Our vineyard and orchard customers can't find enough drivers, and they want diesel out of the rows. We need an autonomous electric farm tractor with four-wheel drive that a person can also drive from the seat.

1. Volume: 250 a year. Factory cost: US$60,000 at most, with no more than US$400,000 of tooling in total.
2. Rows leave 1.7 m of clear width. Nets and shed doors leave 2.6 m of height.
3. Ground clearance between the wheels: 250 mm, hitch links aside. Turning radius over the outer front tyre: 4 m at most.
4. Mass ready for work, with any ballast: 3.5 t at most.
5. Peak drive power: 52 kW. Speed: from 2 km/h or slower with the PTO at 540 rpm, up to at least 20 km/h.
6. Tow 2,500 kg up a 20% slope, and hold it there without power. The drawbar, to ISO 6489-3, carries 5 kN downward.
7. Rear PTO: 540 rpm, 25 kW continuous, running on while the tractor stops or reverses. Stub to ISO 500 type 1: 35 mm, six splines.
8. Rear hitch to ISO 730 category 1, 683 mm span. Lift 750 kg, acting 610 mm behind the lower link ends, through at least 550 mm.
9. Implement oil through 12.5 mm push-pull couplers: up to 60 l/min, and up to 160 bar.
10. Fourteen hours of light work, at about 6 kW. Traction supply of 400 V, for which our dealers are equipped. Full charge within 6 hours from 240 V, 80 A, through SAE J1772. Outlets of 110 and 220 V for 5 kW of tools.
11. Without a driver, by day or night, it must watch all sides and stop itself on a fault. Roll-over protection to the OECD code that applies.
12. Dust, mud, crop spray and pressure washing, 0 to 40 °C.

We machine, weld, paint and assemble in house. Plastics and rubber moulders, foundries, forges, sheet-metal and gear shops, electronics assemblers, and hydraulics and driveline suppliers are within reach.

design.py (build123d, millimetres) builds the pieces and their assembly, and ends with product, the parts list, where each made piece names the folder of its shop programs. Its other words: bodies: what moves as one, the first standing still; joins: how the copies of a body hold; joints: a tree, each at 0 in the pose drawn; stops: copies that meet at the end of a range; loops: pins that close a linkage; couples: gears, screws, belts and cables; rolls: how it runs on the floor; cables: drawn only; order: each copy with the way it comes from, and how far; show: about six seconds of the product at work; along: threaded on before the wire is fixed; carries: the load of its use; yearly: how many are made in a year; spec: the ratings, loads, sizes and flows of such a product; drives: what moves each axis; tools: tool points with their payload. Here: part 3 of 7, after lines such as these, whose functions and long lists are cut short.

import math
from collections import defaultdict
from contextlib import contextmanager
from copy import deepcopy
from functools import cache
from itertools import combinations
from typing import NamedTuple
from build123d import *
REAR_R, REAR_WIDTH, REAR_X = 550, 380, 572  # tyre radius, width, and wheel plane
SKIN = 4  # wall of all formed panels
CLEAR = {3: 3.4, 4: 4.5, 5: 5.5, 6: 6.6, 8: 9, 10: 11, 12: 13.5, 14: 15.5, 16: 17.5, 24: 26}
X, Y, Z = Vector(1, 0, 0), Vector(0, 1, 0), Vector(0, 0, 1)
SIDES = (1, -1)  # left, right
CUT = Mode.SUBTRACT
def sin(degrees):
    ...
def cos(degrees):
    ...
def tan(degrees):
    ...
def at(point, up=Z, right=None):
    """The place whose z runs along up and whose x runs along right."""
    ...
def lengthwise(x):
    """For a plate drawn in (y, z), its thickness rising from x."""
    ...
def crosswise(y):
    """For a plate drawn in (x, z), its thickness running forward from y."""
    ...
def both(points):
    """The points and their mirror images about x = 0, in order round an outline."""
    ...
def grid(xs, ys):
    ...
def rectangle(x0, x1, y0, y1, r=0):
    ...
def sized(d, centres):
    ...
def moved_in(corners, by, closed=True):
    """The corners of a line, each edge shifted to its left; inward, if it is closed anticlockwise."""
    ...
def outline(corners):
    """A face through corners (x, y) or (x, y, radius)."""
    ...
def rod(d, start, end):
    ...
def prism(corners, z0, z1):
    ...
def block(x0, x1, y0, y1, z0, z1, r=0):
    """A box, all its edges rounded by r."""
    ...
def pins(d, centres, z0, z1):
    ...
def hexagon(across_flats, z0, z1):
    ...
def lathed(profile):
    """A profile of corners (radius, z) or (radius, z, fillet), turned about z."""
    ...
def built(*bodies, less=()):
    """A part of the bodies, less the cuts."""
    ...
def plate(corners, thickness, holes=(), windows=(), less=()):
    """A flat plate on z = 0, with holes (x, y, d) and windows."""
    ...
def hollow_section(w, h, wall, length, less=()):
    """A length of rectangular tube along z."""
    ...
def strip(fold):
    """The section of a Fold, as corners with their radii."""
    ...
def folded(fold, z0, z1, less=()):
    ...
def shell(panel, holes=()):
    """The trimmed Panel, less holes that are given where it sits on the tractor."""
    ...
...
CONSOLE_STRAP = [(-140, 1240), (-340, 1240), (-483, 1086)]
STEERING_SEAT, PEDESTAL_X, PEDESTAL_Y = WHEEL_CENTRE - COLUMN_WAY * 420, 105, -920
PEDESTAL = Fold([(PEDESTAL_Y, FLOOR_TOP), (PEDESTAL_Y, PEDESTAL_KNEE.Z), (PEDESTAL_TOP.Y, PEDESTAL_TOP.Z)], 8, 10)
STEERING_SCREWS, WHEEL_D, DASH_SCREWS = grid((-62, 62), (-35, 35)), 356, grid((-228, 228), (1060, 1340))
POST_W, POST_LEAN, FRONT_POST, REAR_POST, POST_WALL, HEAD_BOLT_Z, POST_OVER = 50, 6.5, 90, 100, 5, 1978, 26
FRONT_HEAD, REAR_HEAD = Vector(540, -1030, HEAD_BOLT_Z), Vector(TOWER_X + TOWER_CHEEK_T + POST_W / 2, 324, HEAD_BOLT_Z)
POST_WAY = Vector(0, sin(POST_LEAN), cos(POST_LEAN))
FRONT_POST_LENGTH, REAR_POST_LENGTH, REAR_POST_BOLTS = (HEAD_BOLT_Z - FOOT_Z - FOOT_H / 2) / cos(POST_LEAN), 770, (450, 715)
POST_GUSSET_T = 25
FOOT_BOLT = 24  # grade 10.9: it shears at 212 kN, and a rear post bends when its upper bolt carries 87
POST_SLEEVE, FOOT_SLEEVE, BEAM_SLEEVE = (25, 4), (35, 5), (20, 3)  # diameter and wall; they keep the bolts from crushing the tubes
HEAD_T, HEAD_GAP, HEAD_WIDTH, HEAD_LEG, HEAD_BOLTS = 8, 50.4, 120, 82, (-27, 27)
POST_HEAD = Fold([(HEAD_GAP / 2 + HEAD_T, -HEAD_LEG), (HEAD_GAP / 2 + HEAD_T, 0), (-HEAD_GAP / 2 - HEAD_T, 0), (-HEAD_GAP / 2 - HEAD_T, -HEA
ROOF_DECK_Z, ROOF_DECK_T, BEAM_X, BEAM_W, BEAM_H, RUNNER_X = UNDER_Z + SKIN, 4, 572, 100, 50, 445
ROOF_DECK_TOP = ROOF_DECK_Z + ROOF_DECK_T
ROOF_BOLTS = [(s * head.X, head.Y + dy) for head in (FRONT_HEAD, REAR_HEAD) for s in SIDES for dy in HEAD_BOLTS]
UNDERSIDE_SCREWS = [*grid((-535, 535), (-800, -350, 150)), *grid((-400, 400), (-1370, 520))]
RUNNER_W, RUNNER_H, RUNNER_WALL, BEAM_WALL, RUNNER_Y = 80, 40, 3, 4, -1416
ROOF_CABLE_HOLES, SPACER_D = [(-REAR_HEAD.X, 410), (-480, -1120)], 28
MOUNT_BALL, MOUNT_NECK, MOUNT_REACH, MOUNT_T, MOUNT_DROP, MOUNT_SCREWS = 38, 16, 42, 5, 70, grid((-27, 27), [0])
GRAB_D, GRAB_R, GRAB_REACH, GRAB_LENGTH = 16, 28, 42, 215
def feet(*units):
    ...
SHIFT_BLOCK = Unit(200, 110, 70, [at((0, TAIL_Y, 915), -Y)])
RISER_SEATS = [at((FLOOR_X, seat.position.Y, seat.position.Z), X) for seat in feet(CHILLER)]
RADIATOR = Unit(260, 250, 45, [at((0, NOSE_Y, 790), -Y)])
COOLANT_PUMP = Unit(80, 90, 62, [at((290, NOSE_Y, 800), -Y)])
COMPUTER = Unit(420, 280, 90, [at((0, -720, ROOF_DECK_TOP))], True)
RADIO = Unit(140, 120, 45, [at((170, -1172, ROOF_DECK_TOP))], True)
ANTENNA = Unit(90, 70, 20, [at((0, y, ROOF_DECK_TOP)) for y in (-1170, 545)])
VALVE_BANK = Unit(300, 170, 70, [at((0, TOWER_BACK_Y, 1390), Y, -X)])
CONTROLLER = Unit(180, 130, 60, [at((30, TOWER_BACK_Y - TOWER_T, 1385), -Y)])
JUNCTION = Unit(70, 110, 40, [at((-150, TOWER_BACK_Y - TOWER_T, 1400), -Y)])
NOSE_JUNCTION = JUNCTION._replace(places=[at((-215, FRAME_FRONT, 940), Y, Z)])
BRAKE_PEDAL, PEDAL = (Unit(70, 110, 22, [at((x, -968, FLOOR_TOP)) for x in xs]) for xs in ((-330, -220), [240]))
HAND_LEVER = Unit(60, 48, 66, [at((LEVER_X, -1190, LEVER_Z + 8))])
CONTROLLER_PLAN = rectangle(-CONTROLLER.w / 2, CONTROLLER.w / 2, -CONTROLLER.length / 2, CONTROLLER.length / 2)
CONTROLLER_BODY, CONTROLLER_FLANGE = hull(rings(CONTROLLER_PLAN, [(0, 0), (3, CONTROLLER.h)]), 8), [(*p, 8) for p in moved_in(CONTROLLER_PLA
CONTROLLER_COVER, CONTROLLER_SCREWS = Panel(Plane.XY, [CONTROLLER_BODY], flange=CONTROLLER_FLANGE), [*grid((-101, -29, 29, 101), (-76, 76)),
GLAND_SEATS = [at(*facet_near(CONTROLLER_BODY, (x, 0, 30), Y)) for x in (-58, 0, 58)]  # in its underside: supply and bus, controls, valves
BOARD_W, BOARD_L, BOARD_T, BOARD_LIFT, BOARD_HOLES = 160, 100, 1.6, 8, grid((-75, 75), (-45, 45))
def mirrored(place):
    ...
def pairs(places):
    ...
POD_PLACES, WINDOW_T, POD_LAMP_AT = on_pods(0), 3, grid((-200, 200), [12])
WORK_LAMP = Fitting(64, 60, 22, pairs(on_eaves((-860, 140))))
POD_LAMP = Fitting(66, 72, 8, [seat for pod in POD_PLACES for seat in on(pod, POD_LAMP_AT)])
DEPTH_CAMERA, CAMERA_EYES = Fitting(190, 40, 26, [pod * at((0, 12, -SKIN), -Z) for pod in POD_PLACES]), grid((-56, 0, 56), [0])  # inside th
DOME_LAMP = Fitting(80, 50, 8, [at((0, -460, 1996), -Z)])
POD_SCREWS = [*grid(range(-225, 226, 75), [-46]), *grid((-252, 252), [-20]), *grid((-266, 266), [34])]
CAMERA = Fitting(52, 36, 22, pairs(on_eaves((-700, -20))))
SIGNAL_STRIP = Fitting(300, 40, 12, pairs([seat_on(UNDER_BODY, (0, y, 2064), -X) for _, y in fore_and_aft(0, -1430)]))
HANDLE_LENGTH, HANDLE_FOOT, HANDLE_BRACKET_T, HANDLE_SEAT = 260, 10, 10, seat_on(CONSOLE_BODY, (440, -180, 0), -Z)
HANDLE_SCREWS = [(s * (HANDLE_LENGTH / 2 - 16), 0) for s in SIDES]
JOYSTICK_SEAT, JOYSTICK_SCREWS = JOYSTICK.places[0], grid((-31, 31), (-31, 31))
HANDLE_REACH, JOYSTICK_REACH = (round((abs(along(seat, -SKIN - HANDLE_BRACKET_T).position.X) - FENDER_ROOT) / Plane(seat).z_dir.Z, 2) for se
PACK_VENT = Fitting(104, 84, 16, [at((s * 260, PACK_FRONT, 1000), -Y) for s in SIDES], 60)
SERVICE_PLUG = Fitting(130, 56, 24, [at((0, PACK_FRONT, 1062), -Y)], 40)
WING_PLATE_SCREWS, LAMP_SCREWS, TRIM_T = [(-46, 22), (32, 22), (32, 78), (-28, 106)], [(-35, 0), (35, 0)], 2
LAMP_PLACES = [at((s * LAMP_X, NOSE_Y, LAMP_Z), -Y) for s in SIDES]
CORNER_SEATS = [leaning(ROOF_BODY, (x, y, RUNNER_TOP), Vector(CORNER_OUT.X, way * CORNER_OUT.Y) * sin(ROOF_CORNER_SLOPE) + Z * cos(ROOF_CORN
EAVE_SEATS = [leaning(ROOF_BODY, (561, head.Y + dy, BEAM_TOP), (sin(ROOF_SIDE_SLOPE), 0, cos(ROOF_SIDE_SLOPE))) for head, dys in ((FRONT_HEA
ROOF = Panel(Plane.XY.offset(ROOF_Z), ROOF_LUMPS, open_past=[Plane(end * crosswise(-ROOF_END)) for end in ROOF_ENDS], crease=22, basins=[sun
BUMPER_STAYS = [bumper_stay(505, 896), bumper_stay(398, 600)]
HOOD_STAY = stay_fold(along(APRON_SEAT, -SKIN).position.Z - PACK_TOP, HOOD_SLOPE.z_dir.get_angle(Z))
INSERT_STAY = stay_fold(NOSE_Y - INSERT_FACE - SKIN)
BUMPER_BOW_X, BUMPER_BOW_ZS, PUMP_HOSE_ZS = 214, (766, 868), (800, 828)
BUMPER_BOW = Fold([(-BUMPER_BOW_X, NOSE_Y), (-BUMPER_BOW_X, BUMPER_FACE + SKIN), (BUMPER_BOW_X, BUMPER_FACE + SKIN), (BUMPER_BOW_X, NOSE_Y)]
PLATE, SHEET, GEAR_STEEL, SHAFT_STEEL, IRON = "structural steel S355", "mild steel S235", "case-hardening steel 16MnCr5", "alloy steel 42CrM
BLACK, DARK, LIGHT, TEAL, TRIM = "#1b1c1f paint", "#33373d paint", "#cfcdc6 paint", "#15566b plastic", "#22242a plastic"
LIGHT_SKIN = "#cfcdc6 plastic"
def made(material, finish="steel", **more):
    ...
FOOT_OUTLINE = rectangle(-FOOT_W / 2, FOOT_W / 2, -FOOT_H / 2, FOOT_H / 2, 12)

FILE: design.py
@made(SHEET, BLACK)
def make_door_lug():
    return plate(rectangle(-DOOR_LUG_W / 2, DOOR_LUG_W / 2, DOOR_SCREW_ZS[0] - 12, DOOR_SCREW_ZS[1] + 12), DOOR_LUG_T, sized(6, grid([0], DOOR_SCREW_ZS)))


@made(SHEET, BLACK)
def make_nose_plate():
    place = crosswise(FRAME_FRONT)
    corners = both([(430, 580), (516, 740), (516, 970), (BEZEL_X - SKIN, 990), (BEZEL_X - SKIN, 1110, 6)])
    lamps = [seat for lamp in LAMP_PLACES for seat in on(lamp, LAMP_SCREWS)]
    holes = [*sized(6, under(place, feet(RADIATOR, COOLANT_PUMP, NOSE_JUNCTION))), *sized(CLEAR[6], under(place, lamps)), *sized(20, under(place, LAMP_PLACES))]
    return plate(corners, NOSE_T, holes, [rectangle(-105, 105, 680, 900, 20), rectangle(-200, 200, 990, 1090, 20)])


@made(SHEET, BLACK)
def make_cheek_bracket():
    return plate([(NOSE_Y, 805), (-2555, 805, 10), (-2530, 950, 10), (NOSE_Y, 950)], 10)


@made(PLATE, BLACK)
def make_front_plate():
    return plate(rectangle(-RAIL_OUT, RAIL_OUT, 335, 580), PLATE_T)


@made(PLATE, BLACK)
def make_ballast_bracket():
    back = FRAME_FRONT - PLATE_T - CARRIER_Y
    window = rectangle(-CARRIER / 2, CARRIER / 2 + 0.4, -CARRIER / 2, CARRIER / 2 + 0.4, 10)
    return plate([(-110, -88, 20), (back, -88), (back, 125), (-110, 60, 20)], PLATE_T, [(*TIE_ROD_AT, CLEAR[16])], [window])


@made(PLATE, BLACK)
def make_carrier_tube():
    return hollow_section(CARRIER, CARRIER, TUBE_WALL, 2 * BALLAST_END)


@made(PLATE, BLACK)
def make_receiver():
    return hollow_section(RECEIVER, RECEIVER, TUBE_WALL, RECEIVER_LENGTH, [rod(16.5, (-RECEIVER, 0, RECEIVER_PIN), (RECEIVER, 0, RECEIVER_PIN))])


@made(PLATE, BLACK)
def make_receiver_saddle():
    return plate(rectangle(-SADDLE_W / 2, SADDLE_W / 2, -RECEIVER_LENGTH, 0), SADDLE_T)


@made(PLATE, BLACK)
def make_receiver_ear():
    """It takes a safety chain's hook."""
    return plate([(0, -30), (0, 24), (-RECEIVER_LENGTH, 16, 18), (-RECEIVER_LENGTH, -26, 18)], EAR_T, [(24 - RECEIVER_LENGTH, -5, 20)])


@made(PLATE, BLACK)
def make_tow_plate():
    return plate([(-CARRIER_X - PLATE_T, 0), (-CARRIER_X - PLATE_T, -170, 10), (-40, -240, 25), (40, -240, 25), (CARRIER_X + PLATE_T, -170, 10), (CARRIER_X + PLATE_T, 0)], PLATE_T, [(0, -200, 33)])


@made(PLATE, BLACK)
def make_rear_plate():
    corners = both([(RAIL_OUT, RAIL_FOOT), (RAIL_OUT, 720, 40), (250, 850, 40), (250, REAR_PLATE_TOP, 8)])
    holes = [(0, REAR_R, 110), *sized(6, under(crosswise(TAIL_Y), feet(SHIFT_BLOCK)))]
    return plate(corners, PLATE_T, holes, [rectangle(-120, 120, 1010, 1120, 30)])


def down_post(head, by):
    return head - POST_WAY * by


@made(PLATE, BLACK)
def make_tower_cheek():
    corners = [(TAIL_Y, 860), (TAIL_Y, REAR_PLATE_TOP), (322, REAR_PLATE_TOP, 10), (335, TOWER_TOP, 15), (225, TOWER_TOP, 15), (TOWER_CHEEK_FRONT, REAR_PLATE_TOP + 30, 40), (TOWER_CHEEK_FRONT, TOWER_RIB_ZS[0] + 60, 40)]
    return plate(corners, TOWER_CHEEK_T, [(p.Y, p.Z, CLEAR[FOOT_BOLT]) for p in (down_post(REAR_HEAD, by) for by in REAR_POST_BOLTS)])


@made(PLATE, BLACK)
def make_tower_gusset():
    """It carries the rail on up the rear plate, to the lift cylinders and the rear posts."""
    return plate([(FLOOR_REAR + 5, DECK_Z), (TAIL_Y, DECK_Z), (TAIL_Y, REAR_PLATE_TOP), (TOWER_FRONT, REAR_PLATE_TOP), (FLOOR_REAR + 5, DECK_Z + 130, 40)], RAIL_T, [GUSSET_HOLE])


@made(PLATE, BLACK)
def make_tower_rib():
    return plate(rectangle(0, TOWER_X - RAIL_OUT, TOWER_FRONT + 5, TAIL_Y), TOWER_T)


@made(PLATE, BLACK)
def make_tower_plate():
    place = crosswise(TOWER_BACK_Y)
    holes = [*sized(6, under(place, feet(VALVE_BANK, JUNCTION) + on(CONTROLLER.places[0], CONTROLLER_SCREWS))), *sized(3, under(place, on(CONTROLLER.places[0], BOARD_HOLES))), TOWER_HOLE]
    return plate(rectangle(-TOWER_X, TOWER_X, 1260, 1510), TOWER_T, holes)


@made(PLATE, BLACK)
def make_hitch_bracket():
    return plate([(RAIL_OUT, BRACKET_FOOT), (BRACKET_X, BRACKET_FOOT, 4), (BRACKET_X, 432, 8), (RAIL_OUT, 432)], BRACKET_T)


@made(PLATE, BLACK)
def make_hitch_gusset():
    reach = BRACKET_X - RAIL_OUT - 8
    return plate([(0, 0), (0, -200), (15, -200), (reach, -15), (reach, 0)], PLATE_T)


@made(PLATE, BLACK)
def make_lug():
    return plate([(-LUG_REACH, -35), (35, -35, 35), (35, 35, 35), (-LUG_REACH, 35)], LUG_T, [(0, 0, PIN_D)])


@made(PLATE, BLACK)
def make_top_link_rest():
    """With no implement on, the barrel lies on its sloping edge."""
    back = TAIL_Y + PLATE_T
    near, far = (TOP_PIVOT + TOP_WAY * run - X.cross(TOP_WAY) * (BARREL_D / 2) for run in (55, 130))
    return plate([(back, 700), (far.Y, far.Z - 25, 5), (far.Y, far.Z, 5), (near.Y, near.Z), (back, near.Z)], TOWER_T)


@made(SHEET, BLACK)
def make_pto_shield():
    return folded(PTO_SHIELD, 0, SHIELD_Y - TAIL_Y - PLATE_T)


@made(PLATE, BLACK)
def make_drawbar_plate():
    return plate(rectangle(-RAIL_IN, RAIL_IN, -40, 40), PLATE_T, [(0, 0, CLEAR[16])])


def standoff(length, slope=0):
    """Its tapped end lies on z = 0; the foot is sawn to the slope, and welded on."""
    with BuildPart() as part:
        Cylinder(STANDOFF_D / 2, length + STANDOFF_D, align=(Align.CENTER, Align.CENTER, Align.MAX))
        split(bisect_by=Plane((0, 0, -length), z_dir=(sin(slope), 0, cos(slope))))
        add(tapped([Location()], 6, 0, 15), mode=CUT)
    return part.part


@made(SHEET, BLACK)
def make_short_standoff():
    return standoff(SHORT)


@made(SHEET, BLACK)
def make_middle_standoff():
    return standoff(MIDDLE)


def stay(fold, screws=((0, 0),)):
    """Its ear is tapped; its leg is welded on."""
    half = max(z for _, z in screws) + STAY_W / 2
    top = max(y for _, y in fold.path)
    return folded(fold, -half, half, bores([at((x, top, z), Y) for x, z in screws], 6, 0, STAY_T))


@made(SHEET, BLACK)
def make_insert_stay():
    return stay(INSERT_STAY)


@made(SHEET, BLACK)
def make_upper_bumper_stay():
    return stay(BUMPER_STAYS[0][1])

@made(SHEET, BLACK)
def make_lower_bumper_stay():
    return stay(BUMPER_STAYS[1][1])


@made(SHEET, BLACK)
def make_hood_stay():
    return stay(HOOD_STAY, APRON_SCREWS)


@made(SHEET, BLACK)
def make_lid_bow():
    return stay(LID_BOW, BOW_SCREWS)


@made(SHEET, BLACK)
def make_centre_bow():
    return stay(CENTRE_BOW, BOW_SCREWS)


@made(SHEET, BLACK)
def make_bumper_bow():
    """It stands over the radiator; air and the pump's hoses pass through its legs."""
    low, high = BUMPER_BOW_ZS
    windows = lengthwise(-2 * BUMPER_BOW_X) * prism(rectangle(BUMPER_FACE + 50, NOSE_Y - 12, low + 20, high - 20, 12), 0, 4 * BUMPER_BOW_X)
    return folded(BUMPER_BOW, low, high, [windows, *bores(BUMPER_SEATS, 6, SKIN, SKIN + STAY_T)])


@made(SHEET, BLACK)
def make_bezel_lug():
    root, (reach, half) = (SKIN + BEZEL_LUG_T) * tan(BEZEL_DRAFT), BEZEL_SCREWS[-1]
    return plate([(root, -half - 14), (reach + 13, -half - 12, 8), (reach + 13, half + 12, 8), (root, half + 14)], BEZEL_LUG_T, sized(6, BEZEL_SCREWS))


@made(SHEET, BLACK)
def make_corner_standoff():
    return standoff(CORNER_SEATS[0][1], ROOF_CORNER_SLOPE)


@made(SHEET, BLACK)
def make_eave_standoff():
    return standoff(EAVE_SEATS[0][1], ROOF_SIDE_SLOPE)


@made(PLATE, BLACK)
def make_axle_hanger():
    seats = [at((s * SHIM_X, z - PROP_Z, HANGER_T / 2), X * s) for s in SIDES for z in HANGER_BOLT_ZS]
    return plate(HANGER, HANGER_T, [(0, 0, BUSH_D)], less=[*tapped(seats, 12, 0, 25), *bores([GREASE_SEAT], 6, 0, 25)])


@made("phosphor bronze", "bronze")
def make_pivot_bush():
    return built(lathed(BUSH), less=bores([GREASE_SEAT], 5, 15, 30))


BALLAST_OUTLINE = [(BALLAST_FRONT, -BALLAST_H / 2, 45), (BALLAST_REAR, -BALLAST_H / 2, 30), (BALLAST_REAR, BALLAST_H / 2, 30), (BALLAST_FRONT, BALLAST_H / 2, 45)]
BALLAST_HOLES = [rectangle(-41, 41, -41, 41, 10), rectangle(-270, -150, 30, 62, 15), rectangle(TIE_ROD_AT[0] - 11, TIE_ROD_AT[0] + 11, -11, 11, 10)]


@made(IRON, "#2b2d31 paint")
def make_ballast_weight():
    with BuildPart() as part:
        extrude(outline(BALLAST_OUTLINE), BALLAST_T / 2, both=True, taper=2)
        fillet([edge for face in part.faces().filter_by(Plane.XY) for edge in face.edges()], 20)
        for hole in BALLAST_HOLES:
            extrude(outline(hole), BALLAST_T / 2, both=True, taper=-2, mode=CUT)
    return part.part


# ---------------------------------------------------------------- made: gearbox and rear axle


def crowned(x, z0, z1, r):
    """A section across the tractor, with draft both ways from the middle."""
    rise = x * tan(CAST_DRAFT)
    return [(-x, z0, r), (0, z0 - rise), (x, z0, r), (x, z1, r), (0, z1 + rise), (-x, z1, r)]


GEARBOX_SECTION = crowned(GEARBOX_X, GEARBOX_FOOT, GEARBOX_TOP, 12)
GEARBOX_CAVITY = rectangle(GEARBOX_WALL - GEARBOX_X, GEARBOX_X - GEARBOX_WALL, GEARBOX_FOOT + GEARBOX_WALL, GEARBOX_TOP - GEARBOX_WALL, 8)
COVER_OUTLINE = rectangle(-GEARBOX_X, GEARBOX_X, GEARBOX_FOOT, GEARBOX_TOP, 12)
CENTRE_CHAMFER = SHIM_X - GEARBOX_X
CENTRE_OUTLINE = both([(GEARBOX_X, GEARBOX_FOOT), (SHIM_X, GEARBOX_FOOT + CENTRE_CHAMFER), (SHIM_X, GEARBOX_TOP - CENTRE_CHAMFER), (GEARBOX_X, GEARBOX_TOP)])
DOWEL_D, OIL_PLUGS = 12, [(68, OIL_LEVEL), (68, 364)]  # filler at the oil level, and drain
OIL_WAYS = [*grid((-62, 62), [432]), (-62, 700)]  # at the floor of the centre housing, which shares the bath, and for air


def feed_seats(feeds):
    return [Pos(x, y, top) for x, y, top, _ in feeds]


def case_frame(start, length, feeds):
    """The wall of a gear case, with its dowel holes and oil ports."""
    with BuildPart() as part:
        with BuildSketch():
            add(outline(GEARBOX_SECTION))
            add(outline(GEARBOX_CAVITY), mode=CUT)
        extrude(amount=length)
        for height, up in ((0, -Z), (length, Z)):
            add(blind(on(Location(), GEARBOX_DOWELS, height, up), DOWEL_D, 16), mode=CUT)
        add(bores(seen_from(crosswise(GEARBOX_Y - start), feed_seats(feeds)), 14, 0, FEED_RISE + GEARBOX_WALL + 1), mode=CUT)
    return part.part


@made(IRON, BLACK)
def make_gearbox_frame():
    seats = on(Location(), GEARBOX_SCREWS, 0, -Z) + on(Location(), GEARBOX_SCREWS, GEARBOX_LENGTH)
    return built(case_frame(0, GEARBOX_LENGTH, SPEED_FEEDS), less=tapped(seats, 10, 0, 21))


@made(IRON, BLACK)
def make_range_frame():
    return built(case_frame(RANGE_START, RANGE_LENGTH, RANGE_FEEDS), less=pins(CLEAR[10], GEARBOX_SCREWS, 0, RANGE_LENGTH))


def bearing_seats(face, outward, seats):
    """Seats are (height, [(diameter, depth), ...]), from a plate's face."""
    return [cut for height, steps in seats for d, depth in steps for cut in bores([at((0, height, face), outward)], d, 0, depth)]


def cover(inner_face, inward, seats, sunk, less):
    """A plate at an end of the gearbox; its screw heads or nuts are sunk, by (diameter, depth)."""
    outer = COVER_T - inner_face
    cuts = [*bores(on(Location(), GEARBOX_SCREWS, outer, -inward), sunk[0], 0, sunk[1]), *blind(on(Location(), GEARBOX_DOWELS, inner_face, inward), DOWEL_D, 17)]
    return plate(COVER_OUTLINE, COVER_T, sized(CLEAR[10], GEARBOX_SCREWS), less=cuts + bearing_seats(inner_face, inward, seats) + less)


def seat_of(bearing, behind, depth):
    _, d, width = BEARINGS[bearing]
    return [(d, width), (behind, depth)]


MIDDLE_SEATS = [(INPUT_Z, seat_of("207", 62, COVER_T)), (REAR_R, seat_of("209", 74, COVER_T)), (PROP_Z, seat_of("206", 54, 18))]
CENTRE_PLATE_SEATS = [(INPUT_Z, seat_of("208", 68, CENTRE_T)), (REAR_R, seat_of("207", 62, CENTRE_T)), (PROP_Z, seat_of("206", 54, CENTRE_T))]
COVER_SEATS = [(INPUT_Z, seat_of("206", 54, COVER_T)), (REAR_R, seat_of("207", 62, 19)), (PROP_Z, seat_of("206", 47, COVER_T))]
PILOT_DEPTH, SUNK_HEAD, SUNK_NUT, IDLER_HOLE = 4, (18, 11), (28, 14), (-IDLER_AT.Y, INPUT_Z + IDLER_AT.X)
IDLER_HEADS = on(Pos(*IDLER_HOLE, COVER_T), IDLER_SCREWS)  # sunk under the motor's flange
NUT_NOTCHES = [(Vector(x, z), Vector(x, 0 if x else z - REAR_R).normalized()) for x, z in GEARBOX_SCREWS]  # each nut's pocket opens toward the edge


@made(PLATE, BLACK)
def make_middle_plate():
    return cover(COVER_T, Z, MIDDLE_SEATS, SUNK_HEAD, [*pins(CLEAR[10], HOUSING_SCREWS + OIL_WAYS, 0, COVER_T), *blind(on(Location(), HOUSING_DOWELS, 0, -Z), DOWEL_D, 17)])


@made(PLATE, BLACK)
def make_centre_plate():
    """Between speeds and ranges; it also hangs the gearbox between the rails."""
    mounts = [at((s * SHIM_X, z, CENTRE_T / 2), X * s) for s in SIDES for _, z in MOUNT_BOLTS]
    cuts = [*bearing_seats(0, -Z, CENTRE_PLATE_SEATS), *bearing_seats(CENTRE_T, Z, CENTRE_PLATE_SEATS[1:2]), *tapped(mounts, 12, 0, 25)]
    return plate(CENTRE_OUTLINE, CENTRE_T, [*sized(CLEAR[10], GEARBOX_SCREWS + OIL_WAYS + OIL_PLUGS[1:]), *sized(DOWEL_D, GEARBOX_DOWELS)], less=cuts)


@made(PLATE, BLACK)
def make_gearbox_cover():
    face, (width, depth) = Pos(0, INPUT_Z, COVER_T), SUNK_NUT
    notches = [at(nut + Z * COVER_T, Z, way) * block(0, width, -width / 2, width / 2, -depth, 0) for nut, way in NUT_NOTCHES]
    idler = [*pins(IDLER_SEAT, [IDLER_HOLE], 0, IDLER_DEPTH), *bores(IDLER_HEADS, SUNK_HEAD[0], 0, SUNK_HEAD[1]), *bores(IDLER_HEADS, CLEAR[10], 0, COVER_T)]
    return cover(0, -Z, COVER_SEATS, SUNK_NUT, [*notches, *bores([face], MOTOR_PILOT, 0, PILOT_DEPTH), *tapped(on(face, MOTOR_SCREWS), 10, 0, 15), *pins(16, OIL_PLUGS, 0, COVER_T), *idler])


def shaft(profile, toothed, less=()):
    with BuildPart() as part:
        with BuildSketch(Plane.XZ):
            add(outline(profile))
        revolve()
        add([*map(tooth_gaps, toothed), *less], mode=CUT)
    return part.part


@made(GEAR_STEEL)
def make_input_shaft():
    return shaft(INPUT_SHAFT, [INPUT_TEETH, PINION_SPLINE, RETURN_SPLINE])


@made(GEAR_STEEL)
def make_motor_shaft():
    socket = [hexagon(QUILL_HEX + 0.1, PILOT_Z, PILOT_Z + SOCKET_DEPTH), *blind([at((0, 0, PILOT_Z), -Z)], QUILL_HEX, SOCKET_DRILLED)]
    return shaft(MOTOR_SHAFT, [DIRECT_SPLINE, MEDIUM_TEETH, LOW_TEETH, MOTOR_SPLINE], socket)


@made(GEAR_STEEL)
def make_countershaft():
    return shaft(COUNTERSHAFT, [COUNTER_TEETH, COUNTER_SPLINE])


@made(SHAFT_STEEL)
def make_pto_quill():
    return built(hexagon(QUILL_HEX, QUILL_START, QUILL_END))


@made(GEAR_STEEL)
def make_output_shaft():
    return shaft(OUTPUT_SHAFT, [BEVEL_SPLINE, MAIN_SPLINE])


@made(SHAFT_STEEL)
def make_drop_shaft():
    return shaft(DROP_SHAFT, [DROP_SPLINE, DRUM_SPLINE])


@made(SHAFT_STEEL)
def make_front_shaft():
    return shaft(FRONT_SHAFT, [HUB_SPLINE, YOKE_SPLINE])


@made(GEAR_STEEL)
def make_pto_shaft():
    return shaft(PTO_SHAFT, [PTO_SPLINE, PTO_TEETH])


@made(GEAR_STEEL)
def make_gear_sleeve():
    """The needles' inner track; it also sets the free gear's end float."""
    return built(lathed(GEAR_SLEEVE))


@made("steel C45")
def make_thrust_ring():
    return built(lathed(THRUST_RING))


@made(GEAR_STEEL)
def make_idler_pin():
    return built(lathed(IDLER_PIN))


def idler_blank(stock=0.0):
    """The bracket as cast, with this much on its foot."""
    return extrude(Pos(0, 0, stock) * outline(IDLER_BRACKET), IDLER_BRACKET_T + stock, dir=-Z, taper=CAST_DRAFT, mode=Mode.PRIVATE)


@made("ductile iron", "cast iron")
def make_idler_bracket():
    """Its foot lies on z = 0, against the cover; the gear runs in its throat."""
    low, high = -IDLER_FOOT - FACE, -IDLER_FOOT
    throat = lengthwise(-50) * prism([(-60, low), (IDLER_THROAT, low, IDLER_THROAT_R), (IDLER_THROAT, high, IDLER_THROAT_R), (-60, high)], 0, 80)
    with BuildPart() as part:
        add(idler_blank())
        add(throat, mode=CUT)
        add([rod(IDLER_NEEDLES[0], Z * high, Z * 0), rod(IDLER_TIP, Z * -IDLER_BRACKET_T, Z * low)], mode=CUT)
        add(tapped(on(Location(), IDLER_SCREWS), 10, 0, 20), mode=CUT)
    return part.part


def gear(wheel, clutched=False):
    with BuildPart() as part:
        with BuildSketch(Plane.XZ):
            add(outline(wheel.blank))
        revolve()
        add(tooth_gaps(wheel.teeth), mode=CUT)
        if wheel.spline:
            add(spline_hole(wheel.spline, 0, wheel.length), mode=CUT)
        if clutched:
            add(pins(DRIVE_D, DRIVE_PINS, 0, wheel.teeth.end), mode=CUT)
    return part.part


@made(GEAR_STEEL)
def make_second_pinion():
    return gear(PINIONS[0])


@made(GEAR_STEEL)
def make_third_pinion():
    return gear(PINIONS[1])


@made(GEAR_STEEL)
def make_first_gear():
    return gear(FREE_GEARS[0], clutched=True)


@made(GEAR_STEEL)
def make_second_gear():
    return gear(FREE_GEARS[1], clutched=True)


@made(GEAR_STEEL)
def make_third_gear():
    """Two more serve as the medium and the reverse gear."""
    return gear(FREE_GEARS[2], clutched=True)


@made(GEAR_STEEL)
def make_low_gear():
    return gear(LOW_GEAR, clutched=True)


@made(GEAR_STEEL)
def make_idler_gear():
    return gear(IDLER_GEAR)


@made(GEAR_STEEL)
def make_return_gear():
    return gear(RETURN_GEAR, clutched=True)


@made(GEAR_STEEL)
def make_drop_pinion():
    return gear(DROP_GEARS[0])


@made(GEAR_STEEL)
def make_drop_gear():
    return gear(DROP_GEARS[1])


@made(GEAR_STEEL)
def make_pto_gear():
    return gear(PTO_GEAR)


@made(PLATE, BLACK)
def make_propeller_tube():
    return round_tube(PROP_D, PROP_WALL, PROP_REAR - PROP_FRONT - 2 * YOKE_LENGTH)


def housing_blank(stock=0.0, ends=0.0):
    """The centre housing's outside about the axle, with this much more on its pads and ends."""
    low, high = HOUSING_FOOT - REAR_R, HOUSING_TOP - REAR_R
    pad = outline(rectangle(-HOUSING_PAD / 2, HOUSING_PAD / 2, -HOUSING_PAD / 2, HOUSING_PAD / 2, 60))
    with BuildPart() as part:
        add(crosswise(HOUSING_REAR + ends) * prism(crowned(GEARBOX_X, low, high, 12), 0, HOUSING_REAR - HOUSING_FRONT + 2 * ends))
        for s in SIDES:
            extrude(at((s * GEARBOX_X, 0, 0), X * s) * pad, SHIM_X - GEARBOX_X + stock, taper=2)
    return part.part


HOUSING_CAVITY = rectangle(HOUSING_WALL - GEARBOX_X, GEARBOX_X - HOUSING_WALL, HOUSING_FOOT + HOUSING_WALL - REAR_R, HOUSING_TOP - HOUSING_WALL - REAR_R, 10)
PTO_AXES = [at((0, 0, z), Y, Z) for z in (REAR_R, INPUT_Z)]


def housing_web():
    return crosswise(WEB_Y[1]) * Pos(0, INPUT_Z - REAR_R) * prism(WEB, 0, WEB_Y[1] - WEB_Y[0])


@made(IRON, BLACK)
def make_centre_housing():
    sides, lowered = [at((s * SHIM_X, 0, 0), X * s) for s in SIDES], Pos(0, 0, -REAR_R)
    front, back = lowered * crosswise(HOUSING_FRONT), lowered * crosswise(HOUSING_REAR)
    stub, upper = (lowered * axis * Pos(0, 0, HOUSING_REAR) for axis in PTO_AXES)
    with BuildPart() as part:
        add(housing_blank())
        add(crosswise(HOUSING_REAR - HOUSING_BACK_WALL) * prism(HOUSING_CAVITY, 0, HOUSING_REAR - HOUSING_FRONT), mode=CUT)
        add(housing_web())
        add([lowered * PTO_AXES[1] * rod(d, Z * WEB_Y[0], Z * end) for d, end in ((BEARINGS["6006"][1], WEB_SHOULDER), (WEB_BORE, WEB_Y[1]))], mode=CUT)
        add([*bores(sides, CARRIER_RECESS, 0, SHIM_X - CARRIER_FLOOR), *(hole for side in sides for hole in bores(on(side, CARRIER_SCREWS), 8, 0, 40))], mode=CUT)
        add([*bores(sides, HOUSING_BORE, 0, 40), *bores([stub], CARTRIDGE_D, 0, 30), *bores([upper], BEARINGS["205"][1], 0, 30)], mode=CUT)
        add([hole for side in sides for hole in tapped(on(side, AXLE_SCREWS), 12, 0, 19)], mode=CUT)
        add([*tapped(on(stub, CARTRIDGE_SCREWS), 8, 0, 16), *tapped(on(upper, CAP_SCREWS), 6, 0, 14)], mode=CUT)
        add([*tapped(on(front, HOUSING_SCREWS), 10, 0, 22), *blind(on(front, HOUSING_DOWELS), DOWEL_D, 16)], mode=CUT)
        add(bores([lowered * seat for seat in [*feed_seats(HOUSING_FEEDS), Pos(SPEED_SENSOR_AT)]], 14, 0, FEED_RISE + HOUSING_WALL + 1), mode=CUT)
        add([*bores(on(back, BATH_PORTS, up=-Z), 14, 0, HOUSING_BACK_WALL), *bores(on(back, [BREATHER_AT], up=-Z), 16, 0, HOUSING_BACK_WALL)], mode=CUT)
    return part.part


@made("steel C45")
def make_differential_carrier():
    heads = on(Location(), CARRIER_SCREWS, CARRIER_LENGTH)
    return built(lathed(DIFF_CARRIER), less=[*pins(14, CARRIER_WAYS, 0, CARRIER_SOCKET), *bores(heads, CARRIER_SUNK[0], 0, CARRIER_SUNK[1]), *pins(CLEAR[8], CARRIER_SCREWS, CARRIER_FLANGE, CARRIER_LENGTH)])


@made("steel DC01")
def make_carrier_shim():
    r = CARRIER_RECESS / 2 - 1
    return plate(rectangle(-r, r, -r, r, r), MESH_SHIM_T, [(0, 0, HOUSING_BORE + 1), *sized(CLEAR[8], CARRIER_SCREWS)])


@made("steel C45", BLACK)
def make_pto_cartridge():
    return built(lathed(CARTRIDGE), less=pins(CLEAR[8], CARTRIDGE_SCREWS, HOUSING_REAR, HOUSING_REAR + CARTRIDGE_FLANGE))


@made("steel C45")
def make_pto_spacer():
    return built(lathed(PTO_SPACER))


@made("steel C45", BLACK)
def make_bearing_cap():
    return built(lathed(BEARING_CAP), less=pins(CLEAR[6], CAP_SCREWS, HOUSING_REAR, 168))


@made("ductile iron", BLACK)
def make_trumpet():
    return built(lathed(TRUMPET), less=[*pins(CLEAR[12], AXLE_SCREWS, 0, TRUMPET_FLANGE), *pins(DOWEL_D, AXLE_DOWELS, 0, TRUMPET_FLANGE)])


@made(SHAFT_STEEL, BLACK, threads=[{"male": True, "d": 60, "pitch": 2, "from": [0, 0, AXLE_THREAD[0]], "to": [0, 0, AXLE_THREAD[1]]}])
def make_axle_shaft():
    """Forged in one with the wheel flange."""
    return shaft(AXLE_SHAFT, [AXLE_SPLINE], pins(16, REAR_STUDS, WHEEL_FACE - HUB_T, WHEEL_FACE))


@made("ductile iron", BLACK)
def make_hub_extension():
    """It sits on the flange's pilot and repeats it; the wheel bolts pass right through."""
    return built(lathed(HUB_EXTENSION), less=pins(CLEAR[16], REAR_STUDS, 0, HUB_REACH))


@made("steel C45")
def make_axle_spacer():
    """The lock nut draws both inner rings up against it."""
    return built(lathed(AXLE_SPACER))


# ---------------------------------------------------------------- made: wheels, steering and hitch


@made(PLATE, LIGHT)
def make_rear_disc():
    """Its outer face lies on z = 0, and bulges out of the rim."""
    with BuildPart() as part:
        add(lathed(strip(REAR_DISC)))
        with BuildSketch():
            RectangleRounded(2 * REAR_DISC_SIDE, 2 * REAR_DISC_SIDE, REAR_DISC_CORNER)
        extrude(amount=2 * REAR_DISH, mode=Mode.INTERSECT)
        add(pins(CLEAR[16], RIM_BOLTS + REAR_STUDS, 0, 2 * REAR_DISH), mode=CUT)
    return part.part


@made(SHEET, LIGHT)
def make_front_disc():
    """It is pressed into the rim's well, and welded there."""
    return built(lathed(strip(FRONT_DISC)), less=pins(CLEAR[14], FRONT_STUDS, 0, FRONT_DISH))

@made(PLATE, BLACK)
def make_tie_rod():
    half, r = TIE_LENGTH / 2, TIE_EYE_R
    corners = both([(half - 40, -12, 30), (half - r, -r, 10), (half + r, -r, r), (half + r, r, r), (half - r, r, 10), (half - 40, 12, 30)])
    return plate(corners, EYE_T, sized(PIN_D, TIE_EYES), less=bores(TIE_NIPPLES, 6, 0, r - PIN_D / 2 + 2))


@made(SHAFT_STEEL, "zinc steel")
def make_steering_pin():
    """Induction hardened and ground where the bush runs."""
    return built(lathed(TIE_PIN))


@made(SHAFT_STEEL, "zinc steel")
def make_clevis_pin():
    return built(lathed(pin_profile(CLEVIS_W)))


@made(SHAFT_STEEL, "zinc steel")
def make_hitch_pin():
    return built(lathed(pin_profile(FORK_W)))


@made(SHAFT_STEEL, "zinc steel")
def make_pivot_pin():
    """It carries the balls of a link and of its stabiliser."""
    return built(lathed(pin_profile(PIVOT_GRIP)))


@made(PLATE, BLACK)
def make_lower_link():
    """Along z from the pivot's eye, and cranked toward x; the ball end on its tail stands square to the tractor."""
    corners = [Vector()]
    for run, heading in zip(LINK_RUNS, (0, -LINK_SPLAY, LINK_CRANK - LINK_SPLAY, -LINK_SPLAY)):
        corners.append(corners[-1] + Vector(sin(heading), 0, cos(heading)) * run)
    with BuildPart() as part:
        with BuildLine() as line:
            FilletPolyline(*corners, radius=LINK_BEND_R)
        with BuildSketch():
            Rectangle(LINK_T, LINK_H)
        sweep(path=line.line)
    return part.part


@made(PLATE, BLACK)
def make_stabiliser_lug():
    return plate([(-STAY_REACH, -36), (26, -24, 22), (26, 24, 22), (-STAY_REACH, 36)], EYE_T, [(0, 0, PIN_D)])


@made(PLATE, BLACK)
def make_drawbar():
    corners = both([(40, DRAWBAR_BOLTS[0] - 40, 8), (40, DRAWBAR_EYE + 40, 40)])
    return plate(corners, DRAWBAR_T, [(0, DRAWBAR_EYE, 33), *((0, y, 16) for y in DRAWBAR_BOLTS)])


# ---------------------------------------------------------------- made: battery case


@made(SHEET, BLACK)
def make_pack_tub():
    """Floor, front and back in one; the vents and the service plug are in front, away from the driver, and the sockets behind."""
    holes = [(CLEAR[6], on(Pos(0, 0, PACK_Z), COLD_SCREWS, up=-Z)), (CLEAR[8], on(Pos(0, 0, PACK_Z), MODULE_BOLTS, up=-Z)), (GLAND_HOLE, POWER_SEATS + SIGNAL_SEATS + COOLANT_SEATS)]
    holes += [hole for f in (PACK_VENT, SERVICE_PLUG) for place in f.places for hole in ((f.port, [place]), (CLEAR[5], on(place, f.holes)))]
    return folded(PACK_TUB, -PACK_X, PACK_X, [cut for d, seats in holes for cut in bores(seen_from(lengthwise(0), seats), d, -1, 5)])


@made(SHEET, BLACK)
def make_pack_side():
    front, back, floor = PACK_FRONT + PACK_WALL, PACK_REAR - PACK_WALL, PACK_Z + PACK_WALL
    return plate([(front, floor, PACK_TUB.radius), (back, floor, PACK_TUB.radius), (back, PACK_RIM_Z), (front, PACK_RIM_Z)], PACK_WALL)


PACK_PLAN, PACK_MOUTH = ([(*p, 6) for p in moved_in(rectangle(-PACK_X, PACK_X, PACK_FRONT, PACK_REAR), by)] for by in (-PACK_FLANGE, 8))


@made(SHEET, BLACK)
def make_pack_rim():
    return plate(PACK_PLAN, PACK_RIM_T, sized(6, PACK_SCREWS), [PACK_MOUTH])


@made("foam", "black rubber")
def make_pack_gasket():
    """Closed-cell EPDM, squeezed by a third."""
    return plate(PACK_PLAN, GASKET_T, sized(12.5, PACK_SCREWS), [PACK_MOUTH])


@made(SHEET, BLACK)
def make_pack_lid():
    return plate(PACK_PLAN, PACK_WALL, sized(CLEAR[6], PACK_SCREWS))


@made("PC", "orange plastic")
def make_lid_liner():
    """It insulates the lid from the poles, bars and fuses below."""
    return plate([(*p, 10) for p in moved_in(PACK_MOUTH, 4)], LINER_T)


@made(SHEET, BLACK)
def make_pack_skid():
    holes = [*((BEARER_X - SKID_X, y, CLEAR[12]) for y in SHORT_BEARERS[1:]), *((x - SKID_X, y, 6) for x, y in COLD_SCREWS if x > 0)]
    return plate(rectangle(-SKID_W / 2, SKID_W / 2, SHORT_BEARERS[2] - 22, SHORT_BEARERS[1] + 22, 10), SKID_T, holes)


def pack_strap(bolts):
    xs, ys = zip(*bolts)
    return plate(rectangle(min(xs) - STRAP_W / 2, max(xs) + STRAP_W / 2, min(ys) - STRAP_PAST, max(ys) + STRAP_PAST, 8), SKID_T, sized(8, bolts))


@made(SHEET, BLACK)
def make_pack_strap():
    return pack_strap([(x, y) for x, y in MODULE_BOLTS if x > SKID_X])


@made(SHEET, BLACK)
def make_pack_spine():
    return pack_strap([(x, y) for x, y in MODULE_BOLTS if abs(x) < SKID_X])


@made("copper", "orange paint")
def make_busbar():
    """Insulated with epoxy powder, but for its two contact faces."""
    return plate(rectangle(-BUSBAR_SPAN / 2 - 14, BUSBAR_SPAN / 2 + 14, -12, 12, 4), 3, sized(CLEAR[8], [(-BUSBAR_SPAN / 2, 0), (BUSBAR_SPAN / 2, 0)]))


# ---------------------------------------------------------------- made: platform, posts and roof frame


@made(SHEET, DARK)
def make_floor():
    corners = both([(FLOOR_X, FIREWALL_Y), (FLOOR_X, STEP_REAR), (WALL_X, STEP_REAR), (WALL_X, FLOOR_REAR)])
    holes = [*sized(CLEAR[12], FLOOR_BOLTS), *sized(CLEAR[6], under(Location(), feet(BRAKE_PEDAL, PEDAL))), (*FILLER_AT, 74)]
    return plate(corners, FLOOR_T, holes, [rectangle(-80, 80, -1120, -1040, 20), rectangle(-80, 80, -260, -180, 20)])


@made(SHEET, DARK)
def make_side_wall():
    corners = [(-662, FENDER_FOOT + 3), (-540, FENDER_FOOT + 3, 10), (-420, 740, 30), (200, 740, 30), (320, 1030, 30), (427, 1030, 8), (343, 1213), (212, 1213), (212, 1311), (-503, 1311, 14), (-537, 1149, 14), (-537, 959), (-662, 810, 14)]
    return plate(corners, FLOOR_T, WALL_HOLES, [rectangle(y0, y1, z, z + 28, 10) for y0, y1, z in COOLER_SLOTS])


@made(SHEET, DARK)
def make_wall_rib():
    return plate([(WALL_X - 48, FLOOR_TOP), (WALL_X, FLOOR_TOP), (WALL_X, 1300), (WALL_X - 14, 1300, 6), (WALL_X - 20, 1200)], 6)


def strap(line, screws):
    return plate(moved_in(line, STRAP_HALF, closed=False) + moved_in(line, -STRAP_HALF, closed=False)[::-1], STRAP_T, sized(6, screws))


def strap_rib(face_x):
    reach = face_x - SKIN - STRAP_T - FENDER_ROOT
    return plate([(0, -RIB_HALF), (reach, 2 - STRAP_HALF), (reach, STRAP_HALF - 2), (0, RIB_HALF)], RIB_T)


@made(SHEET, DARK)
def make_fender_strap():
    return strap(FENDER_STRAP, FENDER_SCREWS)


@made(SHEET, DARK)
def make_fender_rib():
    return strap_rib(FENDER_X)


@made(SHEET, DARK)
def make_console_strap():
    return strap(CONSOLE_STRAP, CONSOLE_SCREWS)


@made(SHEET, DARK)
def make_console_rib():
    return strap_rib(CONSOLE_X)


@made(PLATE, DARK)
def make_handle_bracket():
    """Welded to the side wall under the console's top, it takes the grab handle's screws."""
    return plate(rectangle(-HANDLE_LENGTH / 2 - 5, HANDLE_LENGTH / 2 + 5, -25, HANDLE_REACH), HANDLE_BRACKET_T, sized(8, HANDLE_SCREWS))


@made(PLATE, DARK)
def make_joystick_bracket():
    """Welded to the right side wall beside a rib, it takes the joystick's screws, so that the console carries none of its load."""
    return plate([(-55, -JOYSTICK_REACH), (55, -JOYSTICK_REACH), (50, 48, 10), (-50, 48, 10)], HANDLE_BRACKET_T, [(0, 0, 16), *sized(6, JOYSTICK_SCREWS)])


@made(SHEET, DARK)
def make_step():
    """The riser's screws hold the chiller on the right, and steady the oil tank on the left."""
    riser, tread = (seen_from(crosswise(STEP_REAR), seats) for seats in (RISER_SEATS, on(Pos(0, 0, STEP_Z), TREAD_HOLES)))
    return folded(STEP, 0, STEP_REAR - STEP_FRONT, [*bores(riser, CLEAR[6], -1, 4), *bores(tread, TREAD_D, -1, 4)])


TANK_WALL = [(STEP_Y - TANK_Y + TANK_T, TANK_FOOT + TANK_T, TANK_WRAP.radius), (STEP_Y + TANK_Y - TANK_T, TANK_FOOT + TANK_T), (STEP_Y + TANK_Y - TANK_T, TANK_TOP), (STEP_Y - TANK_Y + TANK_T, TANK_TOP)]
TANK_PLACE = lengthwise(TANK_IN)


@made(SHEET, BLACK)
def make_tank_back():
    corners = [(STEP_Y + y, z, r) for y, z, r in ((s * y, z, r) for s, run in zip(SIDES, (1, -1)) for y, z, r in [(TANK_Y + 38, TANK_FOOT - 6, 8), (TANK_Y + 38, 548, 8), (TANK_Y + 6, 580, 8), (TANK_Y + 6, TANK_TOP + 8, 4)][::run])]
    return plate(corners, TANK_BACK_T, [*sized(CLEAR[10], TANK_BOLTS), (*SUCTION_HOLE[:2], TANK_PORT)])


@made(SHEET, BLACK)
def make_tank_wrap():
    return folded(TANK_WRAP, 0, TANK_OUT - TANK_IN, bores(seen_from(TANK_PLACE, [TANK_STUBS[1], DRAIN_SEAT]), TANK_PORT, -1, TANK_T + 1))


@made(SHEET, BLACK)
def make_tank_end():
    stub = TANK_STUBS[0].position
    return plate(rectangle(TANK_IN, TANK_OUT, TANK_FOOT + TANK_T, TANK_TOP), TANK_T, [(stub.X, stub.Z, TANK_PORT)])


@made(SHEET, BLACK)
def make_tank_side():
    return plate(TANK_WALL, TANK_T)


@made(SHEET, BLACK)
def make_tank_top():
    return plate(rectangle(TANK_IN, TANK_OUT, STEP_Y - TANK_Y, STEP_Y + TANK_Y), TANK_T, [(*FILLER_AT, 50)])


@made(SHEET, DARK)
def make_step_end():
    return plate([(FLOOR_X - 3, STEP_FOOT), (STEP_X - 3, STEP_FOOT), (STEP_X - 3, STEP_Z - 3, STEP.radius), (FLOOR_X + 8, STEP_Z - 3), (FLOOR_X - 3, STEP_Z - 14)], STEP.thickness)


@made(SHEET, DARK)
def make_step_gusset():
    x = STEP.path[0][0]
    return plate([(RAIL_OUT + 8, DECK_Z), (RAIL_OUT + 8, DECK_Z - 10), (x - 10, STEP_Z + 10), (x, STEP_Z + 10), (x, DECK_Z)], FLOOR_T, windows=[rectangle(365, 465, 665, 735, 25)])


SEAT_PLACE = at((0, SEAT_Y, SEAT_Z))


@made(SHEET, DARK)
def make_seat_box():
    return folded(SEAT_BOX, -SEAT_BOX_X, SEAT_BOX_X, bores(seen_from(lengthwise(0), on(SEAT_PLACE, [*SEAT_BOLTS, (0, -30)])), CLEAR[10], -1, 7))


STEERING_PLACE = at(STEERING_SEAT, COLUMN_WAY)


@made(SHEET, DARK)
def make_pedestal():
    seat = lengthwise(0).inverse() * STEERING_PLACE
    return folded(PEDESTAL, -PEDESTAL_X, PEDESTAL_X, [*bores([seat], 92, -1, 9), *bores(on(seat, STEERING_SCREWS), 8, -1, 9)])


@made(SHEET, DARK)
def make_pedestal_cheek():
    """It ties the pedestal to the firewall; cables and hoses pass under it."""
    foot, knee, top = moved_in(PEDESTAL.path, PEDESTAL.thickness, closed=False)
    return plate([(-1030, FLOOR_TOP), foot, (*knee, PEDESTAL.radius), top, (FIREWALL_Y, top[1]), (FIREWALL_Y, 990), (-1030, 950, 20)], FLOOR_T)


@made(SHEET, BLACK)
def make_firewall():
    corners = both([(FLOOR_X, DECK_Z), (FLOOR_X, 950, 10), (296, 1010), (296, 1412, 15), (212, 1434)])
    return plate(corners, FLOOR_T, MAINS_HOLES)


def post(depth, length, less=(), square=True):
    """Along z from the head's bolt, which runs along x. A front post's foot is sawn level."""
    tube = Pos(0, 0, POST_OVER) * Rot(180, 0, 0) * hollow_section(POST_W, depth, POST_WALL, length + POST_OVER + (0 if square else 10))
    with BuildPart() as part:
        add(tube)
        if not square:
            split(bisect_by=Plane((0, 0, -length), z_dir=(0, -sin(POST_LEAN), cos(POST_LEAN))))
        add([rod(POST_SLEEVE[0], (-POST_W, 0, 0), (POST_W, 0, 0)), *less], mode=CUT)
    return part.part


@made(PLATE, DARK)
def make_left_post():
    return post(FRONT_POST, FRONT_POST_LENGTH, square=False)


@made(PLATE, DARK)
def make_right_post():
    return post(FRONT_POST, FRONT_POST_LENGTH, [rod(5, (0, y, -MOUNT_DROP), (POST_W, y, -MOUNT_DROP)) for y, _ in MOUNT_SCREWS], square=False)


@made(PLATE, DARK)
def make_rear_post():
    return post(REAR_POST, REAR_POST_LENGTH, [rod(FOOT_SLEEVE[0], (-POST_W, 0, -by), (POST_W, 0, -by)) for by in REAR_POST_BOLTS])


def round_tube(d, wall, length):
    return built(lathed(rectangle(d / 2 - wall, d / 2, 0, length)))


@made(SHEET, DARK)
def make_post_sleeve():
    return round_tube(*POST_SLEEVE, POST_W)


@made(PLATE, DARK)
def make_foot_sleeve():
    return round_tube(*FOOT_SLEEVE, POST_W)


@made(SHEET, BLACK)
def make_beam_sleeve():
    return round_tube(*BEAM_SLEEVE, BEAM_H)


@made(PLATE, DARK)
def make_post_foot():
    return plate(FOOT_OUTLINE, POST_W, sized(CLEAR[14], FOOT_BOLTS))


@made(PLATE, DARK)
def make_post_gusset():
    """It spreads the front post's foot forward."""
    def on_face(z):
        return FRONT_HEAD.Y - (HEAD_BOLT_Z - z) * tan(POST_LEAN) - FRONT_POST / 2 / cos(POST_LEAN), z

    foot, tip = on_face(FOOT_Z + FOOT_H / 2), on_face(DECK_Z)
    return plate([(FOOT_Y - FOOT_W / 2 + 12, foot[1]), foot, tip, (tip[0] - 4, tip[1])], POST_GUSSET_T)


@made(SHEET, DARK)
def make_grab_handle():
    with BuildPart() as part:
        with BuildLine(Plane.XZ) as line:
            FilletPolyline((0, 0), (GRAB_REACH, 0), (GRAB_REACH, GRAB_LENGTH), (0, GRAB_LENGTH), radius=GRAB_R)
        with BuildSketch(Plane.YZ):
            Circle(GRAB_D / 2)
        sweep(path=line.line)
    return part.part


@made(SHEET, DARK)
def make_lever_bracket():
    lever = HAND_LEVER.places[0]
    corners = [(lever.position.X - 36, -1245, 10), (-FRONT_HEAD.X - POST_W / 2, -1222), (-FRONT_HEAD.X - POST_W / 2, -1152), (lever.position.X - 36, -1135, 10)]
    return plate(corners, 8, sized(6, under(Location(), feet(HAND_LEVER))))


@made(SHEET, DARK)
def make_post_head():
    drop = HEAD_BOLT_Z - UNDER_Z
    return folded(POST_HEAD, -HEAD_WIDTH / 2, HEAD_WIDTH / 2, [rod(CLEAR[16], (-POST_W, drop, 0), (POST_W, drop, 0)), *(rod(CLEAR[12], (0, 1, z), (0, -HEAD_T - 1, z)) for z in HEAD_BOLTS)])


@made(SHEET, "zinc steel")
def make_spacer_ring():
    return plate(rectangle(-SPACER_D / 2, SPACER_D / 2, -SPACER_D / 2, SPACER_D / 2, SPACER_D / 2), SKIN, [(0, 0, CLEAR[12])])


@made(SHEET, BLACK)
def make_roof_deck():
    holes = [*sized(CLEAR[12], ROOF_BOLTS), *sized(4, UNDERSIDE_SCREWS), *sized(CLEAR[6], under(Location(), feet(COMPUTER, RADIO, ANTENNA))), *sized(30, ROOF_CABLE_HOLES)]
    windows = [rectangle(-330, 330, -500, 230, 30), rectangle(-290, 290, -1480, -1270, 40), *(rectangle(x - 110, x + 110, 460, 630, 40) for x in (-180, 180))]
    return plate([(*p, 20) for p in moved_in(UNDER_PLAN, 68)], ROOF_DECK_T, holes, windows)


@made(SHEET, BLACK)
def make_roof_grille():
    slots = [rectangle(x - 42, x + 42, 2138, 2156, 8) for x in (-212, -112, 112, 212)]
    return plate(both([(330, LIP_FOOT), (324, 2134), (290, 2166, 10)]), GRILLE_T, sized(CLEAR[5], LIP_SCREWS), slots)


@made(SHEET, BLACK)
def make_grille_arm():
    back = GRILLE_T - GRILLE_RUN
    return plate([(-1126, ROOF_DECK_TOP), (-1056, ROOF_DECK_TOP), (-1130, 2126, 30), (back, 2154), (back, 2114), (-1170, 2100, 30)], GRILLE_ARM_T)


def roof_beam(x):
    holes = [rod(BEAM_SLEEVE[0], (dy, -BEAM_H, BEAM_X + s * x), (dy, BEAM_H, BEAM_X + s * x)) for s in SIDES for dy in HEAD_BOLTS]
    return hollow_section(BEAM_W, BEAM_H, BEAM_WALL, 2 * BEAM_X, holes)


@made(PLATE, BLACK)
def make_front_roof_beam():
    return roof_beam(FRONT_HEAD.X)


@made(PLATE, BLACK)
def make_rear_roof_beam():
    return roof_beam(REAR_HEAD.X)


RUNNER_LENGTH, RUNNER_MITRE = 2 * (ROOF_MIDDLE - RUNNER_Y), 50


@made(SHEET, BLACK)
def make_roof_runner():
    with BuildPart() as part:
        add(Pos(0, 0, -RUNNER_LENGTH / 2 - RUNNER_W) * hollow_section(RUNNER_W, RUNNER_H, RUNNER_WALL, RUNNER_LENGTH + 2 * RUNNER_W))
        for s in SIDES:
            split(bisect_by=Plane((0, 0, s * RUNNER_LENGTH / 2), z_dir=(sin(RUNNER_MITRE), 0, s * cos(RUNNER_MITRE))), keep=Keep.BOTTOM)
    return part.part


@made("FR4", "green")
def make_controller_board():
    return plate(rectangle(-BOARD_W / 2, BOARD_W / 2, -BOARD_L / 2, BOARD_L / 2), BOARD_T, sized(3.2, BOARD_HOLES))


@made("ASA", TRIM)
def make_controller_cover():
    return shell(CONTROLLER_COVER, [*through(GLAND_SEATS, GLAND_HOLE), *pins(CLEAR[6], CONTROLLER_SCREWS, 0, SKIN)])


@made("foam", "black rubber")
def make_controller_gasket():
    return plate(CONTROLLER_FLANGE, GASKET_T, sized(12.5, CONTROLLER_SCREWS), [[(*p, 6) for p in moved_in(CONTROLLER_PLAN, SKIN)]])


# ---------------------------------------------------------------- made: panels


def through(seats, d=CLEAR[6]):
    return bores(seats, d, -3, SKIN + 3)


def fixings(*fittings, side=None):
    """The holes for Fittings: all, or those of one side, as they lie on the left-hand panel."""
    places = [(f, p if side != -1 else mirrored(p)) for f in fittings for p in f.places if side is None or p.position.X * side > 0]
    return [hole for f, p in places for hole in through(on(p, f.holes), CLEAR[5]) + through([p], f.port)]


def along_x(x, centres):
    return on(lengthwise(x), centres)


SIDE_SEATS, PACK_COVER_SEATS = along_x(SIDE_X + SKIN, SIDE_SCREWS), along_x(PACK_X + MIDDLE + SKIN, PACK_COVER_SCREWS)
BAY_COVER_SEATS, CHEEK_SEATS = along_x(BAY_X + SHORT + SKIN, BAY_COVER_SCREWS), along_x(NOSE_SIDE + SHORT + SKIN, CHEEK_SCREWS)
FENDER_SEATS, CONSOLE_SEATS = along_x(FENDER_X, FENDER_SCREWS), along_x(CONSOLE_X, CONSOLE_SCREWS)
LID_SEATS, CAP_SEATS, TONGUE_SEATS = (on(Pos(0, y, z), BOW_SCREWS) for y, z in (*zip(LID_BOW_YS, (LID_TOP, CAP_TOP)), (CENTRE_BOW_Y, TONGUE_Z)))
APRON_SEATS, BEZEL_SEATS, UNDERSIDE_SEATS = on(APRON_SEAT, APRON_SCREWS), on(BEZEL_SIDE, BEZEL_SCREWS), on(Pos(0, 0, UNDER_Z), UNDERSIDE_SCREWS, up=-Z)
BUMPER_SEATS, INSERT_SEATS = on(crosswise(BUMPER_FACE), BUMPER_SCREWS), on(crosswise(INSERT_FACE), INSERT_SCREWS)
DASH_SEATS = on(crosswise(FIREWALL_Y + MIDDLE + SKIN), DASH_SCREWS, up=-Z)
ROOF_SEATS = pairs([seat for seat, _ in CORNER_SEATS + EAVE_SEATS])
BUMPER_STAY_SEATS, STRIP_LEAD = pairs([seat for seat, *_ in BUMPER_STAYS]), (-2240, 1040)
ROOF_FITTINGS = {"Work lamp": WORK_LAMP, "Pod lamp": POD_LAMP, "Camera": CAMERA, "Signal strip": SIGNAL_STRIP, "Dome lamp": DOME_LAMP}
CAMERA_SEATS = [seat for place in DEPTH_CAMERA.places for seat in on(place, DEPTH_CAMERA.holes, -SKIN, -Z)]


@made("ASA", LIGHT_SKIN)
def make_roof():
    return shell(ROOF, through(ROOF_SEATS))


@made("aluminium 6063-T6", LIGHT)
def make_roof_lip():
    """A bevelled strip along z; its ends are mitred to the slot's sides."""
    with BuildPart() as part:
        extrude(outline(LIP_SECTION), LIP_HALF, both=True)
        for s in SIDES:
            split(bisect_by=Plane((0, 0, s * LIP_HALF), z_dir=(0, sin(LIP_MITRE), s * cos(LIP_MITRE))), keep=Keep.BOTTOM)
        add(tapped([at((0, z - LIP_FOOT, x), -X) for x, z in LIP_SCREWS], 5, 0, 12), mode=CUT)
    return part.part

@made("PC", "#0b0c0f plastic")
def make_pod_window():
    """Smoked; the cameras look through it, and the lamps lie in its two openings."""
    w, h = POD_LAMP.w / 2 + 0.5, POD_LAMP.h / 2 + 0.5
    holes = [*sized(4.5, POD_SCREWS), *sized(CLEAR[5], under(POD_PLACES[0], CAMERA_SEATS[:2]))]
    return plate(both([(248, -56, 30), (284, 54, 6)]), WINDOW_T, holes, [rectangle(x - w, x + w, y - h, y + h, 12) for x, y in POD_LAMP_AT])


@made("ASA", TRIM)
def make_roof_underside():
    floor, eyes = Pos(0, 0, UNDER_Z + SKIN), [seat for place in DEPTH_CAMERA.places for seat in on(place, CAMERA_EYES, -SKIN, -Z)]
    return shell(UNDERSIDE, [*fixings(*ROOF_FITTINGS.values()), *through(CAMERA_SEATS, CLEAR[5]), *through(eyes, 24), *through([seat for place in POD_PLACES for seat in on(place, POD_SCREWS)], 3.3), *through(UNDERSIDE_SEATS, CLEAR[4]), *through(on(floor, ROOF_BOLTS), SPACER_D + 1), *through(on(floor, ROOF_CABLE_HOLES), 30)])


@made("ASA", LIGHT_SKIN)
def make_left_hood_side():
    lamp_lead = at((LAMP_X, HOOD_FRONT + (LAMP_X - HOOD_SPLIT) * 0.05, LAMP_Z), (0.05, -1, 0))
    return shell(HOOD_SIDE, [*through(along_x(HOOD_RECESS, SIDE_SCREWS) + APRON_SEATS), *through([*along_x(HOOD_RECESS, [STRIP_LEAD]), lamp_lead], 20)])


@made("ASA", LIGHT_SKIN)
def make_right_hood_side():
    return opposite(make_left_hood_side())
